**Hand-over after the visit to the kitchen-shop chain**

They sell an oval earthenware casserole with a lid, and want it sold with a holder for serving at table, in the old silver-service style: bright and ornamented. They expect 20,000 sets a year.

The casserole is a pottery's stock item and can't change:
- Body just under the collar: 204 x 144 mm, tapering downward. Its plan is four arcs, radius 57 mm at the ends and 132 mm at the sides.
- Collar: flat underside 218 x 158 mm, rim above it 229 x 169 mm.
- Below the underside 90.5 mm, give or take 2 mm from firing. Above it 60 mm, to the top of the lid's knob.
- Dish and lid weigh 1.33 kg and take up to 1.5 litres.

Use: the dish bakes alone, at up to 200 °C. It is lowered hot into the holder, carried in with bare hands, served from, and lifted out again. The holder is washed by hand and put away damp. It must not rust.

What they ask:
- At least 2 mm clear a side round the body, at nominal size, so that it drops in easily.
- With the dish shoved to one side, whatever holds it up must still reach 4 mm under it all round.
- Hot base at least 20 mm above the table.
- Air through the sides, but no opening there that passes a 5 mm rod (small fingers).
- Complete set within 310 x 210 x 200 mm, for their carton, and 2.2 kg empty.
- No lasting bend from 40 N of dish and food, 50 N in any direction on whatever it is carried by, or 100 N leaning on the lid.
- The points it stands on within 0.5 mm of one plane.

Works cost should stay under 18 euros, of which the pottery takes 6.

We have presses, spinning and turning lathes, wire and tube benders, welding, soldering, polishing, plating and spraying. Castings, mouldings, glass, ceramics and fasteners come from regular suppliers.

---

**Hanging a dish whose depth varies**

The ware sets most of the sizes, so I start there. Dish, lid and 1.5 litres of food weigh about 28 N, and the 40 N in the note leaves over 40 per cent in hand. I size the feet for someone leaning on the middle of the lid while the set rocks on two of them: 40 + 100 + about 6 N of holder, so 73 N a foot.

The dish can stand on a floor or hang by its collar. With a floor, 2 mm of firing scatter either way decides whether the collar floats or lands first, and the whole hot base touches metal. I hang it. The collar's flat underside rests on the holder's top edge, 114.5 mm above the table, and the bottom stays open. The base is then 24 mm up, or 22 mm with the deepest dish.

Two requests conflict here. The flat underside is only 7 mm wide, and shoving the dish aside uses up the clearance twice. With 2 mm a side, about 7 - 2 x 2 = 3 mm is left, plus a few tenths from the taper, and they want 4. A hot dish that jams is the worse fault, so clearance wins. I also keep a little over 2 mm, because a rolled and soldered oval won't be perfect.

The wall follows the dish's arcs, 3 mm outside them: radius 60 mm at the ends and 135 mm at the sides, 210 x 150 mm over its outer face.

**A wall that is light and keeps fingers out**

I compare three walls. A cast brass one, 3 mm thick with a quarter pierced away, weighs 567 x 110 x 3 mm x 0.75 x 8.5 g/cm³ = 1.2 kg. The mass limit leaves 870 g for the whole holder, so that is out. A cage of 3 mm wires with gaps just under 5 mm needs at least 567 / 8 = 71 uprights and 142 joints, which the cost won't bear. Pierced sheet gives air, ornament and guard in one piece.

The sheet is half-hard brass, 0.91 mm, nickel plated. Plated steel would rust first inside the small openings, where plating is hardest to lay evenly. Brass also rolls, curls and solders readily.

The upright openings are 3.8 mm wide and 7.6 mm high, in seven rows, with six rows of smaller ones lying between them. There are 76 columns' worth of pitch round the girth, 7.46 mm each, so one indexing die pierces the flat strip. The webs are at least 1.3 mm, more than the sheet's thickness. I leave a plain border of about 12 mm at the top, where the handles attach, and one of 28 mm at the bottom for the feet. The wall comes down to 4 mm above the table: if it ended at the feet's tabs, 20 mm up, fingers could reach under it. The extra depth costs nearly 60 g. The strip closes in a joggled, brazed lap of 8 mm at the rear, between two feet, and no openings are pierced there.

A bare 0.91 mm edge would be sharp and would lose its oval. I curl it outward round a 3.2 mm brass wire, which gives a 5 mm bead. The dish rests on the bead's crest. Because the bead curves away and the dish tapers, the real clearance is 2.45 mm a side. At the lap the strip is doubled inward, so its inner layer ends 8.5 mm below the seat, where the taper leaves 2.4 mm. Ending 3 mm higher, it would leave just under 2 mm.

**Handles that fit the carton and clear the bead**

One bail over the lid needs about 30 mm for a hand above the knob. The knob is at 174.5 mm, so that passes 200 mm. Grips on the long sides would make the set 2 x (75 + 38 + 10.5) = 247 mm wide, over the 210 allowed. So there is one grip across each end, its axis 38 mm outside the wall. At 24 mm only 6 mm would separate its belly from the hot collar, and under 4 mm with the dish shoved that way; 38 mm leaves nearly 20 mm. The span is 2 x (143 + 10.5) = 307 mm. The axis is 3 mm above the dish's seat, and most of the weight hangs below it, so the set carries steadily.

Both arms of a handle are one U-shaped stamping in 2.66 mm brass. Two separate arms would have to be lined up at riveting. The back is curved to the wall and held by three rivets, the outer two 43 mm apart, so that it can't pivot. The arms stand on edge, 9.5 mm high, for the lifting load. Pushed sideways they bend the weak way: if one arm takes all 50 N, 50 x 44 / (9.5 x 2.66² / 6) = 196 MPa, against about 360 MPa at yield.

The grips are turned maple, painted black, because metal would bring the heat to the hand. An M4 x 90 screw runs through both eyes and the wood into a dome nut, with a wave washer to keep it tight. Arms, grip, clearance and washer take up 86 mm, which leaves 4.0 mm of thread in a nut 4.8 mm deep. No thread is cut in wood.

**Six feet from one die**

Legs cut from the wall's own sheet would save six pieces and their twelve rivets. At the ankle, about 13.5 mm wide and 10 mm from the toe's contact, 73 N gives 73 x 10 / (13.5 x 0.91² / 6) = 390 MPa, which is past yield. Separate feet in 1.21 mm brass see about 220 MPa.

I put one in the middle of each side and two at each end, their toes 60 mm apart. With four on the diagonals, a grip would overhang the toes by 55 mm, and 50 N on it (2.8 N·m) would lift an empty set, whose weight holds only 19.2 N x 88 mm = 1.7 N·m. With one at each end, 50 N on the very end of a grip would fall 48 mm outside the line from end toe to side toe: 2.4 N·m against 19.2 N x 70 mm = 1.3 N·m. With two it falls 24 mm outside, and 1.2 N·m meets 19.2 N x 77 mm = 1.5 N·m. The middle of the grip is 33 mm beyond the end toes, where 1.7 N·m meets 19.2 N x 110 mm = 2.1 N·m.

End and side walls curve differently, which would mean two dies. To save one, I curve the foot to 83 mm, between the two. Its tab, 16 x 10 mm, then misses either wall by at most 0.15 mm, and solder fills that. Two 2 mm rivets, one above the other, hold the tab as well, because the solder melts at about 220 °C and an oven can reach that.

Below the tab the wall is cut out, 0.4 mm clear of the foot on each side. The foot's shoulder is no wider than the tab, so that it can pass through. Where it turns up into the tab, 73 N gives 73 x 13.5 / (16 x 1.21² / 6) = 252 MPa, short of yield as long as the hand is on the middle of the lid.

**Making and putting together**

The strip is pierced and notched flat, joggled, rolled and brazed. The wire goes on and the bead is closed over it. The six feet are soldered in a levelling jig with tin-silver solder, which leaves the brass hard, and their rivets are set. This frame is then polished and plated as one, so no later heat marks the nickel. The brackets are stamped, tumbled and plated apart, then riveted on, round heads outside. The tails are set flat, 0.6 mm high, so that a shoved dish meets the wall before it meets them. Grips, screws, washers and nuts follow, then dish and lid. Fasteners are stock sizes; dish and lid come from the pottery.

**Against the note**

- Clearance of 2 mm: met. It is 2.45 mm a side, and at the top of the lap's inner layer 3 + 8.5 x 0.155 - 1.9 = 2.4 mm.
- Overlap of 4 mm with the dish shoved aside: missed, 2.5 mm. The wider collar above the flat still overlaps by nearly 8 mm, so the dish can't drop through. To ask the chain: will that do? 4 mm would leave only 1.7 mm clear a side.
- Base 20 mm up: met, 22 mm at worst.
- 5 mm rod: met. No opening in the wall passes a rod thicker than 3.8 mm, the gap under it is 4 mm, and a foot's edges stand only about 3 mm in front of its cut-out.
- Size: met, 307 x 185 x 174.5 mm.
- Mass: met, 1.96 kg.
- 40 N carried: to be tested.
- 50 N on a grip: the arms hold by the sum above. The thin wall round the rivets, which takes up to 50 N x 38 mm = 1.9 N·m, is to be tested.
- 100 N on the lid: missed off the middle, by my sums. On the middle, the critical place is the wall beside a foot's tab, where I estimate 260 MPa. With the hand on the lid's edge above a side foot, and the set rocking on the two side feet, that foot takes 46 / 2 + 100 x (87 + 72) / 174 = 114 N instead of 73 N. That makes about 390 MPa in its bend and 410 MPa in the wall, both past yield. The feet and the wall round their tabs must be made thicker or stiffer, which isn't drawn yet, then tested on and off the middle.
- Feet within 0.5 mm: to be tested; it rests on the jig.
- No rust: met by material, as every metal piece is brass or stainless steel.
- Bare hands: to be tested.
- Cost: not costed. Sheet instead of wirework, one foot die, one-piece brackets and stock fasteners serve it; six feet with twelve rivets don't.

Weak spots remain. With the dish shoved toward it, a grip's belly is under 18 mm from the hot collar. If that proves too little for bare fingers, the grips must be slimmed, which the model doesn't have. Their distance from the collar also gives them a lever of 38 mm on the thin wall. The soldered frame must never go into the oven: the rivets would hold the feet if the solder melted, but not keep them level. Closing a wired bead on an oval needs its own tooling and a careful first run.

I can't release the design before bare fingers have been tried on the grips, nor before the chain has answered on the overlap, the feet and the wall round them are strengthened, and the holder is costed against the 12 euros that the pottery leaves.

design.py (build123d, millimetres) builds the pieces and their assembly, and ends with product, the parts list, where each made piece names the folder of its shop programs. Its other words: bodies: what moves as one, the first standing still; joins: how the copies of a body hold; joints: a tree, each at 0 in the pose drawn; loose: taken away before the rest moves; stops: copies that meet at the end of a range; order: each copy with the way it comes from, and how far; show: about six seconds of the product at work; set: formed after fitting; comes_out: pulls right out; carries: the load of its use; yearly: how many are made in a year; spec: the ratings, loads, sizes and flows of such a product.

FILE: design.py
"""Oval earthenware casserole in a pierced, nickel-plated brass frame with two turned grips."""
from math import atan2, cos, degrees, radians, sin, sqrt, tan

from build123d import *


# The plan is an oval of four arcs. Sections round it are (distance outside the band's face, height).
END_R, SIDE_R = 60, 135
END_X, SIDE_Y = 45, 60  # the arcs' centres

# Band
BAND_T, BAND_Z = 0.91, 4
BEAD_Z, BEAD_CURL = 112, 308
WIRE_D, WIRE_GAP = 3.2, 0.4  # the bead is closed round a wire
SEAM_COLUMN, JOGGLE, LAP, LAP_Z = 11, 4.8, 8, 106  # a brazed lap at the rear, between two feet
LINES, LINE_Z, LINE_PITCH, LINE_W, LINE_DEPTH = 3, 103.5, 1.8, 0.5, 0.1
COLUMNS, ROWS, ROW_Z, ROW_PITCH = 76, 7, 36, 9.7
# An opening: to its tip, to its shoulder, half width, half waist, bulge of a flank, radius of a tip
TALL, FLAT = (3.8, 1.5, 1.9, 0.9, 0.25, 0), (2.8, 1.0, 1.3, 1.0, -0.05, 0.35)
RIVET_D, RIVET_L, RIVET_HOLE, RIVET_HEAD_D, RIVET_HEAD_H = 3, 6, 3.2, 5.2, 1.8  # round-head rivets to DIN 660
RIVET_TAIL_H = 0.6  # set flat inside the band, clear of the dish

# Foot, in the band's section
FOOT_T, FOOT_R = 1.21, 83  # curved in plan between the band's two radii, so that one foot fits ends and sides
SHOULDER, ANKLE = (4, 19, 3), (0.7, 2.3, 4)  # corners of its face, with their radii
KNEE, KNEE_R, KNEE_W, KNEE_FLANK, KNEE_EDGE_R, CREASE_R = (-2.5, 11.5), 7.5, 15.5, (4, 3), 2.5, 0.6
TOE_X, TOE_L, TOE_W, BOWL_R = 12, 10.6, 17.4, (16, 40)  # an oval pad, dished lengthwise and across
TAB_W, TAB_Z, TAB_R = 16, 30, 1  # its tab is soldered and riveted inside the lower border
NOTCH_W, NOTCH_Z, NOTCH_R = 16.8, 20, 1  # below the tab the band is cut out round the foot
FOOT_ANGLE = 24.6  # of an end's two feet from the long axis, so that their toes stand 60 apart
FOOT_RIVET = (2, 3.5, 1.2, 0.7)  # diameter, the head's diameter and height, the tail's height; also to DIN 660
FOOT_RIVET_L, FOOT_RIVET_HOLE, FOOT_RIVET_Z = 5, 2.2, (23, 27)
FOOT_LEAN = 28  # it is pressed, and its outline drawn, from so far above the level
FOOT_OUTLINE = [(TAB_W / 2, 27, 2), (TAB_W / 2, 12, 0), (6.6, 0, 3), (8.6, -3, 3), (8.6, -9, 0)]  # across, up, radius

# Bracket: both arms of a handle are one U-shaped stamping
ARM_T, ARM_W, ARM_Z, ARM_BEND_R = 2.66, 9.5, 104.2, 2.7
SADDLE_ANGLE, SADDLE_RUN_OUT, RIVET_ANGLE = 25, 4, 21  # its back lies on the band's curve, with three rivets
ARM_SWEEP_R, ARM_RISE = 20, 45
EYE_X, EYE_Z, EYE_D = 143, 117.5, 4.3
FORK_PLAY = 0.2  # room for the grip's paint; the nut draws it up

# Grip: the corners of its profile as (radius, distance from its middle, rounding)
GRIP_L, NECK_R, BALL_R = 80, 6.5, 9.5
BELLY, NECK = (11.3, 0, 17), (NECK_R, 15.5, 12)
RINGS = [(NECK_R, 22, 1), (9, 24.5, 1), (7.7, 25.8, 0.5), (9.5, 27.6, 1.2), (7.8, 29.3, 0.5), (BALL_R, 31, 4)]
BALL = [(BALL_R, 37, 6), (NECK_R, GRIP_L / 2, 0)]
GRIP_BORE, SCREW_D, SCREW_L, THREAD_L, SCREW_PITCH = 4.3, 4, 90, 20, 0.7  # an M4 screw runs through the grip and both eyes
NUT_AF, NUT_HEX_H, NUT_H, NUT_DOME_D, NUT_DEPTH = 7, 3.2, 8, 6.6, 4.8  # dome nut M4 to DIN 1587 at the far eye
WASHER_D, WASHER_T = 9, 0.5  # a wave washer to DIN 137 keeps the nut tight
HEAD_D, HEAD_H, SLOT_W, SLOT_DEPTH, SLOT_ANGLE = 7, 2.6, 1, 1.4, 35

# Casserole: glazed earthenware, which the frame's maker buys from a pottery
RIM_Z, RIM_OUT, RIM_W, RIM_R = 131, 9.8, 9, 1.8
COLLAR_SWELL, STEP_OUT, STEP_H, STEP_R = (8, 120, 14), 4, 1.5, 0.6  # the collar stands on a low step
WALL, BODY_IN, BASE_IN, BASE_Z, BASE_R = 6, 3, 17, 24, 11  # tapered body and flat base
LEDGE_Z, LEDGE_IN, LEDGE_W, LEDGE_R, LID_PLAY = 119.5, 1.5, 7.5, 1, 1.5  # the lid's seat
BRIM_W, BRIM_Z, DOME_FOOT_Z = 7.5, 126.5, 120.5  # the brim follows the seat's oval
LID_DOME = [(97, 126), (91.5, 129.5), (87, 133.5), (81, 138.3), (68.5, 143.5), (44, 148), (13.5, 150.2)]  # along the lid, height
KNOB_STEM = [(12.2, 153), (13.7, 157.5), (17.5, 161.7)]
KNOB_EDGE, KNOB_CROWN, KNOB_TOP = (23.3, 164.8), (14, 172), 174.5

END_ANGLE = degrees(atan2(SIDE_Y, END_X))  # half of an end arc
HALF_LENGTH, HALF_WIDTH = END_X + END_R, SIDE_R - SIDE_Y
SEAT_Z = BEAD_Z + WIRE_D / 2 + BAND_T

# Places on the band are (run, height). The run is in the middle of the sheet, from the right end toward the rear.
END_MID, SIDE_MID = END_R - BAND_T / 2, SIDE_R - BAND_T / 2
END_RUN = radians(END_ANGLE) * END_MID
GIRTH = 4 * (END_RUN + radians(90 - END_ANGLE) * SIDE_MID)
PITCH = GIRTH / COLUMNS
SEAM = SEAM_COLUMN * PITCH + (JOGGLE + LAP) / 2  # where the inner end of the strip starts to step in
TALL_AT = [((SEAM_COLUMN + c + 0.5) * PITCH, ROW_Z + r * ROW_PITCH) for c in range(1, COLUMNS - 1) for r in range(ROWS)]
FLAT_AT = [((SEAM_COLUMN + c) * PITCH, ROW_Z + (r + 0.5) * ROW_PITCH) for c in range(2, COLUMNS - 1) for r in range(ROWS - 1)]  # none on the seam
RIVETS_AT = [(end + s * radians(RIVET_ANGLE) * END_MID, ARM_Z) for end in (0, GIRTH / 2) for s in (-1, 0, 1)]

TAB_GAP = (TAB_W / 2) ** 2 / 2 * (1 / (END_R - BAND_T) - 1 / (FOOT_R - BAND_T))  # the most that the solder fills
END_FEET = [Pos(END_X, 0) * Rot(Z=angle) * Pos(END_R - TAB_GAP, 0) for angle in (-FOOT_ANGLE, FOOT_ANGLE)]
FEET = [Rot(Z=turn) * place for turn in (0, 180) for place in (*END_FEET, Rot(Z=90) * Pos(HALF_WIDTH, 0))]
FOOT_RUN = radians(FOOT_ANGLE) * END_MID
FEET_RUNS = [half + run for half in (0, GIRTH / 2) for run in (-FOOT_RUN, FOOT_RUN, GIRTH / 4)]
FOOT_RIVETS_AT = [(run, z) for run in FEET_RUNS for z in FOOT_RIVET_Z]
FOOT_VIEW = Plane((0, 0, 0), x_dir=(0, 1, 0), z_dir=(cos(radians(FOOT_LEAN)), 0, sin(radians(FOOT_LEAN))))

# The bracket's plan in the middle of its sheet: where the back leaves the band, and where an arm leaves the back
FORK, SADDLE_R = GRIP_L + FORK_PLAY, END_R + ARM_T / 2
KINK = tuple((Pos(END_X, 0) * Rot(Z=SADDLE_ANGLE) * Pos(SADDLE_R, SADDLE_RUN_OUT)).position)[:2]
ELBOW = (KINK[0], (FORK + ARM_T) / 2)
SWEEP_X = EYE_X - (EYE_Z - ARM_Z) / tan(radians(ARM_RISE))  # where an arm turns upward


def rounded(corners):
    """A face from corners (x, y, radius)."""
    with BuildSketch() as face:
        Polygon(*[c[:2] for c in corners], align=None)
        for x, y, r in corners:
            if r:
                fillet(face.vertices().sort_by_distance((x, y))[0], r)
    return face.sketch


def round_oval(section):
    """A section carried once round the oval."""
    arcs = [((END_X, 0), END_R, -END_ANGLE, 2 * END_ANGLE), ((0, -SIDE_Y), SIDE_R, END_ANGLE, 180 - 2 * END_ANGLE)]
    with BuildPart() as ring:
        for turn in (0, 180):
            for centre, r, start, angle in arcs:
                place = Rot(Z=turn) * Pos(*centre) * Rot(Z=start)
                revolve((place * Plane.XZ.location * Pos(r, 0) * section).faces(), Axis.Z.located(place), angle)
    return ring.part


def on_band(run, z):
    """The plane that touches the middle of the sheet there, facing outward."""
    end = round(run / (GIRTH / 2))
    run -= end * GIRTH / 2
    if abs(run) <= END_RUN:
        place = Pos(END_X, 0) * Rot(Z=degrees(run / END_MID)) * Pos(END_MID, 0, z)
    else:
        side = 1 if run > 0 else -1
        place = Pos(0, -side * SIDE_Y) * Rot(Z=side * 90 + degrees((run - side * GIRTH / 4) / SIDE_MID)) * Pos(SIDE_MID, 0, z)
    return Rot(Z=180 * end) * place * Plane.YZ.location


def opening(tip, shoulder, across, waist, bulge, tip_r):
    """An upright, pointed opening with a pinched waist."""
    with BuildSketch() as shape:
        with BuildLine():
            SagittaArc((0, tip), (across, shoulder), bulge)
            ThreePointArc((across, shoulder), (waist, 0), (across, -shoulder))
            SagittaArc((across, -shoulder), (0, -tip), bulge)
            mirror(about=Plane.YZ)
        make_face()
        if tip_r:
            fillet([v for v in shape.vertices() if abs(v.Y) > shoulder + tip_r], tip_r)
    return shape.sketch


TALL_SHAPE, FLAT_SHAPE = opening(*TALL), opening(*FLAT).rotate(Axis.Z, 90)


def pierced_band(section):
    """The closed band of that section, with its lap, its openings, its rivet holes and the cut-outs for the feet."""
    def at_seam(run, out):  # past the seam, and outward from the middle of the sheet in thicknesses
        return tuple((on_band(SEAM - run, 0) * Pos(Z=out * BAND_T)).position)[:2]

    notch = RectangleRounded(NOTCH_W, 2 * (NOTCH_Z - BAND_Z), NOTCH_R)  # its lower half falls below the band
    patterns = [(TALL_SHAPE, TALL_AT), (FLAT_SHAPE, FLAT_AT), (Circle(RIVET_HOLE / 2), RIVETS_AT),
                (Circle(FOOT_RIVET_HOLE / 2), FOOT_RIVETS_AT), (notch, [(run, BAND_Z) for run in FEET_RUNS])]
    punches = [(extrude(shape, 1.5 * BAND_T, both=True), places) for shape, places in patterns]
    with BuildPart() as band:
        add(round_oval(section))
        # The inner end lies behind the outer one, and its joggle shows as a groove; the braze makes them one solid
        for corners, mode in (([(0, 0), (0, -0.45), (JOGGLE, -1.5), (JOGGLE + LAP, -1.5), (JOGGLE + LAP, 0)], Mode.ADD),
                              ([(0, 1), (0, 0.55), (JOGGLE, -0.45), (JOGGLE, 1)], Mode.SUBTRACT)):
            with BuildSketch(Plane.XY.offset(BAND_Z)):
                Polygon(*[at_seam(*c) for c in corners], align=None)
            extrude(amount=LAP_Z - BAND_Z, dir=(0, 0, 1), mode=mode)
        add([punch.moved(on_band(*at)) for punch, places in punches for at in places], mode=Mode.SUBTRACT)
    return band.part


def make_band():
    mid = -BAND_T / 2
    with BuildSketch() as section:
        with BuildLine():
            Line((mid, BAND_Z), (mid, BEAD_Z))
            CenterArc((WIRE_D / 2, BEAD_Z), (WIRE_D + BAND_T) / 2, 180, -BEAD_CURL)
        trace(line_width=BAND_T)
        with Locations((0, LINE_Z)), GridLocations(0, LINE_PITCH, 1, LINES):
            Polygon((-LINE_DEPTH, 0), (LINE_DEPTH, -LINE_W), (LINE_DEPTH, LINE_W), align=None, mode=Mode.SUBTRACT)
    return pierced_band(section.sketch)


def make_bead_wire():
    """It bridges the band's seam, and its own ends meet at the front."""
    section = Pos(WIRE_D / 2, BEAD_Z) * Circle(WIRE_D / 2)
    with BuildPart() as wire:
        add(round_oval(section))
        with Locations((-WIRE_GAP / 2, -HALF_WIDTH, BEAD_Z)):
            Box(WIRE_GAP, 4 * WIRE_D, 2 * WIRE_D, mode=Mode.SUBTRACT)
    return wire.part


def foot_form(under):
    """All that lies behind the foot's face, or so far under it: tab, shoulder, ankle and toe, and the knee."""
    far = END_R - 5
    knee = [(KNEE_R - KNEE_FLANK[0], KNEE_W / 2 + KNEE_FLANK[1], 0), (KNEE_R, KNEE_W / 2, KNEE_EDGE_R)]
    knee = [(-KNEE_R, knee[0][1], 0), *knee]
    with BuildPart() as form:
        with BuildSketch(Plane.XZ):
            add(rounded([(-BAND_T, far, 0), (-far, far, 0), (-far, -far, 0), (far, -far, 0), (far, ANKLE[1], 0), ANKLE, SHOULDER,
                         (-BAND_T, SHOULDER[1], TAB_R)]))
            offset(amount=-under)
        revolve(axis=Axis((-FOOT_R, 0, 0), (0, 0, 1)))
        with BuildSketch(Plane((KNEE[0], 0, KNEE[1]))):
            add(rounded([(x, -y, r) for x, y, r in knee] + knee[::-1]))
            offset(amount=-under)
            split(bisect_by=Plane.YZ)
        revolve(axis=Axis((KNEE[0], 0, KNEE[1]), (0, 1, 0)))
        fillet([e for e in form.edges() if e.geom_type not in (GeomType.LINE, GeomType.CIRCLE)], CREASE_R + under)
        with BuildSketch(Plane.XY.offset(FOOT_T + BOWL_R[1])):
            with Locations((TOE_X, BOWL_R[1] - BOWL_R[0])):
                Circle(BOWL_R[0] + under)
            split(bisect_by=Plane.ZX.offset(BOWL_R[1] + FOOT_T + under - ANKLE[1] - 0.2))
        revolve(axis=Axis((0, 0, FOOT_T + BOWL_R[1]), (1, 0, 0)), revolution_arc=-180, mode=Mode.SUBTRACT)
    return form.part


def make_foot():
    with BuildPart() as foot:
        add(foot_form(0))
        add(foot_form(FOOT_T), mode=Mode.SUBTRACT)
        with BuildSketch(FOOT_VIEW):
            add(rounded([(-y, up, r) for y, up, r in FOOT_OUTLINE] + FOOT_OUTLINE[::-1]))
        extrude(amount=TAB_Z, both=True, mode=Mode.INTERSECT)
        with BuildSketch(Plane((TOE_X, 0, ANKLE[1] - FOOT_T / 2))):
            Rectangle(2 * TOE_L, 2 * TOE_W, align=(Align.MIN, Align.CENTER))
            Ellipse(TOE_L / 2, TOE_W / 2, mode=Mode.SUBTRACT)
        extrude(amount=TOE_L / 2, dir=FOOT_VIEW.y_dir, both=True, mode=Mode.SUBTRACT)
        with Locations(*[Pos(0, 0, z) * Rot(Y=90) for z in FOOT_RIVET_Z]):
            Cylinder(FOOT_RIVET_HOLE / 2, 6 * FOOT_T, mode=Mode.SUBTRACT)
    return foot.part


def make_bracket():
    half = [(EYE_X + ARM_W, ELBOW[1]), ELBOW, KINK]
    apex = (END_X + SADDLE_R / cos(radians(SADDLE_ANGLE)), 0)
    bend_r = ARM_BEND_R + ARM_T / 2
    with BuildPart() as bracket:
        with BuildSketch():
            with BuildLine():
                FilletPolyline(*half, apex, *[(x, -y) for x, y in half[::-1]], radius=[bend_r, bend_r, SADDLE_R, bend_r, bend_r])
            trace(line_width=ARM_T)
        extrude(amount=EYE_Z + ARM_W, dir=(0, 0, 1))
        with BuildSketch(Plane.XZ):
            with BuildLine():
                FilletPolyline((END_X, ARM_Z), (SWEEP_X, ARM_Z), (EYE_X, EYE_Z), radius=ARM_SWEEP_R)
            trace(line_width=ARM_W)
            with Locations((EYE_X, EYE_Z)):
                Circle(ARM_W / 2)
                Circle(EYE_D / 2, mode=Mode.SUBTRACT)
        extrude(amount=GRIP_L, both=True, mode=Mode.INTERSECT)
        with Locations(*[on_band(*at) for at in RIVETS_AT[:3]]):
            Cylinder(RIVET_HOLE / 2, 4 * ARM_T, mode=Mode.SUBTRACT)
    return bracket.part


def grip_section(rings=RINGS):
    """A belly, then a neck, two rings and a ball toward each end."""
    half = [NECK, *rings, *BALL, (0, GRIP_L / 2, 0)]
    return rounded([(r, -at, rounding) for r, at, rounding in half[::-1]] + [BELLY] + half)


def make_grip():
    with BuildPart() as grip:
        with BuildSketch(Plane.XZ):
            add(grip_section())
        revolve(axis=Axis.Z)
        Hole(GRIP_BORE / 2)
    return grip.part


def make_screw():
    with BuildPart() as screw:
        with BuildSketch(Plane.XZ):
            with BuildLine():
                Polyline((0, HEAD_H), (0, -SCREW_L), (SCREW_D / 2, -SCREW_L), (SCREW_D / 2, 0), (HEAD_D / 2, 0))
                TangentArc((0, HEAD_H), (HEAD_D / 2, 0), tangent=(1, 0))
            make_face()
        revolve(axis=Axis.Z)
        with Locations((0, 0, HEAD_H)):
            Box(2 * HEAD_D, SLOT_W, 2 * SLOT_DEPTH, mode=Mode.SUBTRACT)
    return screw.part


def make_nut():
    with BuildPart() as nut:
        with BuildSketch():
            RegularPolygon(NUT_AF / 2, 6, major_radius=False)
        extrude(amount=NUT_HEX_H)
        Cylinder(NUT_DOME_D / 2, NUT_H, align=(Align.CENTER, Align.CENTER, Align.MIN))
        fillet(nut.edges().sort_by(Axis.Z)[-1], NUT_H - NUT_DEPTH)
        Cylinder(SCREW_D / 2, NUT_DEPTH, align=(Align.CENTER, Align.CENTER, Align.MIN), mode=Mode.SUBTRACT)
    return nut.part


def make_washer():
    # Drawn pressed flat
    with BuildPart() as washer:
        Cylinder(WASHER_D / 2, WASHER_T, align=(Align.CENTER, Align.CENTER, Align.MIN))
        Hole(EYE_D / 2)
    return washer.part


def make_rivet(d, head_d, head_h, tail_h, sheets):
    """As set through so much sheet: the round head outside, the tail flattened inside."""
    r, head_r = d / 2, head_d / 2
    grip = sheets + END_R - BAND_T - sqrt((END_R - BAND_T) ** 2 - head_r**2)  # the tail spans the band's curve
    with BuildPart() as rivet:
        with BuildSketch(Plane.XZ):
            with BuildLine():
                Polyline((head_r, 0), (r, 0), (r, -grip), (head_r, -grip), (head_r, -grip - tail_h), (0, -grip - tail_h), (0, head_h))
                TangentArc((0, head_h), (head_r, 0), tangent=(1, 0))
            make_face()
        revolve(axis=Axis.Z)
        fillet(rivet.edges().sort_by(Axis.Z)[0], tail_h / 2)
    return rivet.part


def make_dish():
    """The collar rests on the bead, and the lid on the ledge inside it."""
    floor_in = BASE_IN + BASE_R
    outside = [(-floor_in, BASE_Z, 0), (-BASE_IN, BASE_Z, BASE_R), (-BODY_IN, SEAT_Z, RIM_R),
               (STEP_OUT, SEAT_Z, STEP_R), (STEP_OUT, SEAT_Z + STEP_H, STEP_R), COLLAR_SWELL, (RIM_OUT, RIM_Z, RIM_R)]
    inside = [(RIM_OUT - RIM_W, RIM_Z, RIM_R), (-LEDGE_IN, LEDGE_Z, LEDGE_R), (-LEDGE_IN - LEDGE_W, LEDGE_Z, LEDGE_R),
              (-BASE_IN - WALL, BASE_Z + WALL, BASE_R - WALL), (-floor_in, BASE_Z + WALL, 0)]
    with BuildPart() as dish:
        add(round_oval(rounded(outside + inside)))
        base = dish.faces().filter_by(Plane.XY).sort_by(Axis.Z)[0]
        extrude(Face(base.inner_wires()[0]), WALL, dir=(0, 0, 1))
    return dish.part


def make_lid():
    """Dome and knob are round ones narrowed to the oval; the brim keeps one play all round the dish's seat."""
    brim_in = LEDGE_IN + LID_PLAY
    with BuildPart() as lid:
        with BuildSketch(Plane.XZ) as section:
            with BuildLine():
                Spline(*LID_DOME)
                Spline(LID_DOME[-1], *KNOB_STEM, KNOB_EDGE)
                Spline((0, KNOB_TOP), KNOB_CROWN, KNOB_EDGE, tangents=((1, 0), (0.6, -0.8)))
                under = [(x - WALL / 2, z - WALL) for x, z in LID_DOME[2:-1]]  # hollow underside
                hollow = Spline((LID_DOME[1][0] - WALL / 2, DOME_FOOT_Z), *under, (0, LID_DOME[-1][1] - WALL))
                Polyline(LID_DOME[0], (LID_DOME[0][0], DOME_FOOT_Z), hollow @ 0)
                Line(hollow @ 1, (0, KNOB_TOP))
            make_face()
            for corner in (KNOB_EDGE, LID_DOME[-1]):
                fillet(section.sketch_local.vertices().sort_by_distance(corner)[0], RIM_R)
        revolve(axis=Axis.Z)
        scale(by=(1, (HALF_WIDTH - brim_in) / (HALF_LENGTH - brim_in), 1), about=(0, 0, 0))
        add(round_oval(rounded([(-brim_in, LEDGE_Z, RIM_R), (-brim_in, BRIM_Z, RIM_R), (-brim_in - BRIM_W, BRIM_Z, 0), (-brim_in - BRIM_W, LEDGE_Z, 0)])))
    return lid.part

if __name__ == "__main__":
    foot, bracket, grip = make_foot(), make_bracket(), make_grip()
    rivet = make_rivet(RIVET_D, RIVET_HEAD_D, RIVET_HEAD_H, RIVET_TAIL_H, BAND_T + ARM_T)
    foot_rivet = make_rivet(*FOOT_RIVET, BAND_T + TAB_GAP + FOOT_T)
    screw, washer, nut = make_screw(), make_washer(), make_nut()
    eyes = [Pos(s * EYE_X, 0, EYE_Z) * Rot(X=90) for s in (1, -1)]
    assembly = Compound(children=[
        Location() * make_band(),  # Band-1
        Location() * make_bead_wire(),  # Bead wire-1
        *[place * foot for place in FEET],  # Foot
        *[on_band(*at) * Pos(Z=BAND_T / 2) * foot_rivet for at in FOOT_RIVETS_AT],  # Foot rivet
        *[Rot(Z=turn) * bracket for turn in (0, 180)],  # Bracket
        *[on_band(*at) * Pos(Z=BAND_T / 2 + ARM_T) * rivet for at in RIVETS_AT],  # Bracket rivet
        *[eye * grip for eye in eyes],  # Grip
        *[eye * Pos(Z=FORK / 2 + ARM_T) * Rot(Z=SLOT_ANGLE) * screw for eye in eyes],  # Screw
        *[eye * Rot(X=180) * Pos(Z=FORK / 2 + ARM_T) * washer for eye in eyes],  # Wave washer
        *[eye * Rot(X=180) * Pos(Z=FORK / 2 + ARM_T + WASHER_T) * nut for eye in eyes],  # Dome nut
        Location() * make_dish(),  # Dish-1
        Location() * make_lid(),  # Lid-1
    ])

PLATED = {"material": "brass C260", "finish": "nickel"}  # sheet is half hard, rivets are soft
GLAZE, LINING = "#b05c36 paint", "white paint"
LOAD, HAND = 40, 50  # newtons: the frame's rating, and a hand that leans on or pulls at a grip

product = {
    "name": "Oval casserole in a pierced frame",
    "yearly": 20000,
    "pieces": {
        "Band": {"folder": "band", **PLATED, "set": True},
        "Bead wire": {"folder": "bead_wire", "material": "brass C260", "finish": "brass"},
        "Foot": {"folder": "foot", **PLATED},
        "Foot rivet": {"bought": f"solid round-head rivet DIN 660 {FOOT_RIVET[0]} x {FOOT_RIVET_L}, brass", **PLATED, "set": True},  # plated with the frame
        "Bracket": {"folder": "bracket", **PLATED},
        "Grip": {"folder": "grip", "material": "maple", "finish": "black paint"},
        "Bracket rivet": {"bought": f"solid round-head rivet DIN 660 {RIVET_D} x {RIVET_L}, nickel-plated brass", **PLATED, "set": True},
        "Screw": {"bought": f"slotted round-head machine screw M{SCREW_D} x {SCREW_L}, nickel-plated brass", **PLATED,
                  "threads": [{"male": True, "d": SCREW_D, "pitch": SCREW_PITCH, "from": [0, 0, THREAD_L - SCREW_L], "to": [0, 0, -SCREW_L]}]},
        "Wave washer": {"bought": f"DIN137 M{SCREW_D}", "material": "stainless spring steel 301"},
        "Dome nut": {"bought": f"DIN1587 M{SCREW_D}", **PLATED},
        "Dish": {"bought": "glazed earthenware casserole dish, oval, 9 inch", "material": "ceramic", "grams": 960, "finish": GLAZE, "inside": LINING},
        "Lid": {"bought": "glazed earthenware casserole lid, oval, 9 inch", "material": "ceramic", "grams": 370, "finish": GLAZE},
    },
    "bodies": {"frame": ["Band-1"], "dish": ["Dish-1"], "lid": ["Lid-1"]},
    "joins": [["Band-1", "Bead wire-1", "crimp"],
              *[[f"Foot-{k}", "Band-1", "solder"] for k in range(1, len(FEET) + 1)],  # tin-silver solder, which leaves the brass hard
              *[[f"Foot rivet-{k}", "Band-1", "stake"] for k in range(1, len(FOOT_RIVETS_AT) + 1)],
              *[[f"Bracket rivet-{k}", "Band-1", "stake"] for k in range(1, len(RIVETS_AT) + 1)]],

    "joints": [
        {"name": "dish", "type": "slide", "on": "frame", "moves": "dish", "at": [0, 0, SEAT_Z], "axis": [0, 0, 1], "range": [0, 100], "comes_out": True},
        {"name": "lid", "type": "slide", "on": "dish", "moves": "lid", "at": [0, 0, LEDGE_Z], "axis": [0, 0, 1], "range": [0, 60], "loose": True},
    ],
    "stops": [{"joint": "dish", "at": 0, "between": ["Dish-1", "Band-1"]}, {"joint": "lid", "at": 0, "between": ["Lid-1", "Dish-1"]}],
    "order": [
        {"put": ["Bead wire-1"]},
        {"put": ["Band-1"], "from": [0, 0, -1], "travel": 20},
        {"put": [f"Foot-{k}" for k in range(1, len(FEET) + 1)], "from": [0, 0, -1], "travel": 30},
        *[{"put": [f"Foot rivet-{k}"], "from": list(on_band(*at).z_axis.direction), "travel": 10} for k, at in enumerate(FOOT_RIVETS_AT, 1)],
        {"put": ["Bracket-1"], "from": [1, 0, 0], "travel": 30},
        {"put": ["Bracket-2"], "from": [-1, 0, 0], "travel": 30},
        *[{"put": [f"Bracket rivet-{k}"], "from": list(on_band(*at).z_axis.direction), "travel": 10} for k, at in enumerate(RIVETS_AT, 1)],
        {"put": ["Grip-1", "Grip-2"], "from": [0, 0, 1], "travel": 30},
        {"put": ["Screw-1", "Screw-2"], "from": [0, -1, 0], "travel": SCREW_L + 5},
        {"put": ["Wave washer-1", "Wave washer-2"], "from": [0, 1, 0], "travel": 15},
        {"put": ["Dome nut-1", "Dome nut-2"], "from": [0, 1, 0], "travel": 15},
        {"put": ["Dish-1"], "from": [0, 0, 1], "travel": 110},
        {"put": ["Lid-1"], "from": [0, 0, 1], "travel": 150},
    ],
    "show": [
        {"move": {"dish": 100}, "seconds": 1.5},
        {"move": {"dish": 0}, "seconds": 1.5},
        {"move": {"lid": 60}, "seconds": 1.5},
        {"move": {"lid": 0}, "seconds": 1.5},
    ],
    "carries": [{"on": ["Dish-1"], "newtons": LOAD}],
    "spec": {"size": [307, 2 * (HALF_WIDTH + TOE_X) + TOE_L, KNOB_TOP], "grams": 1960,
             "loads": [{"on": "Grip-1", "newtons": LOAD / 2, "way": [0, 0, 1]}, {"on": "Lid-1", "newtons": 2 * HAND, "way": [0, 0, -1]},
                       *[{"on": "Grip-2", "newtons": HAND, "way": way} for way in ([0, 0, -1], [-1, 0, 0], [0, 1, 0])]]},
}
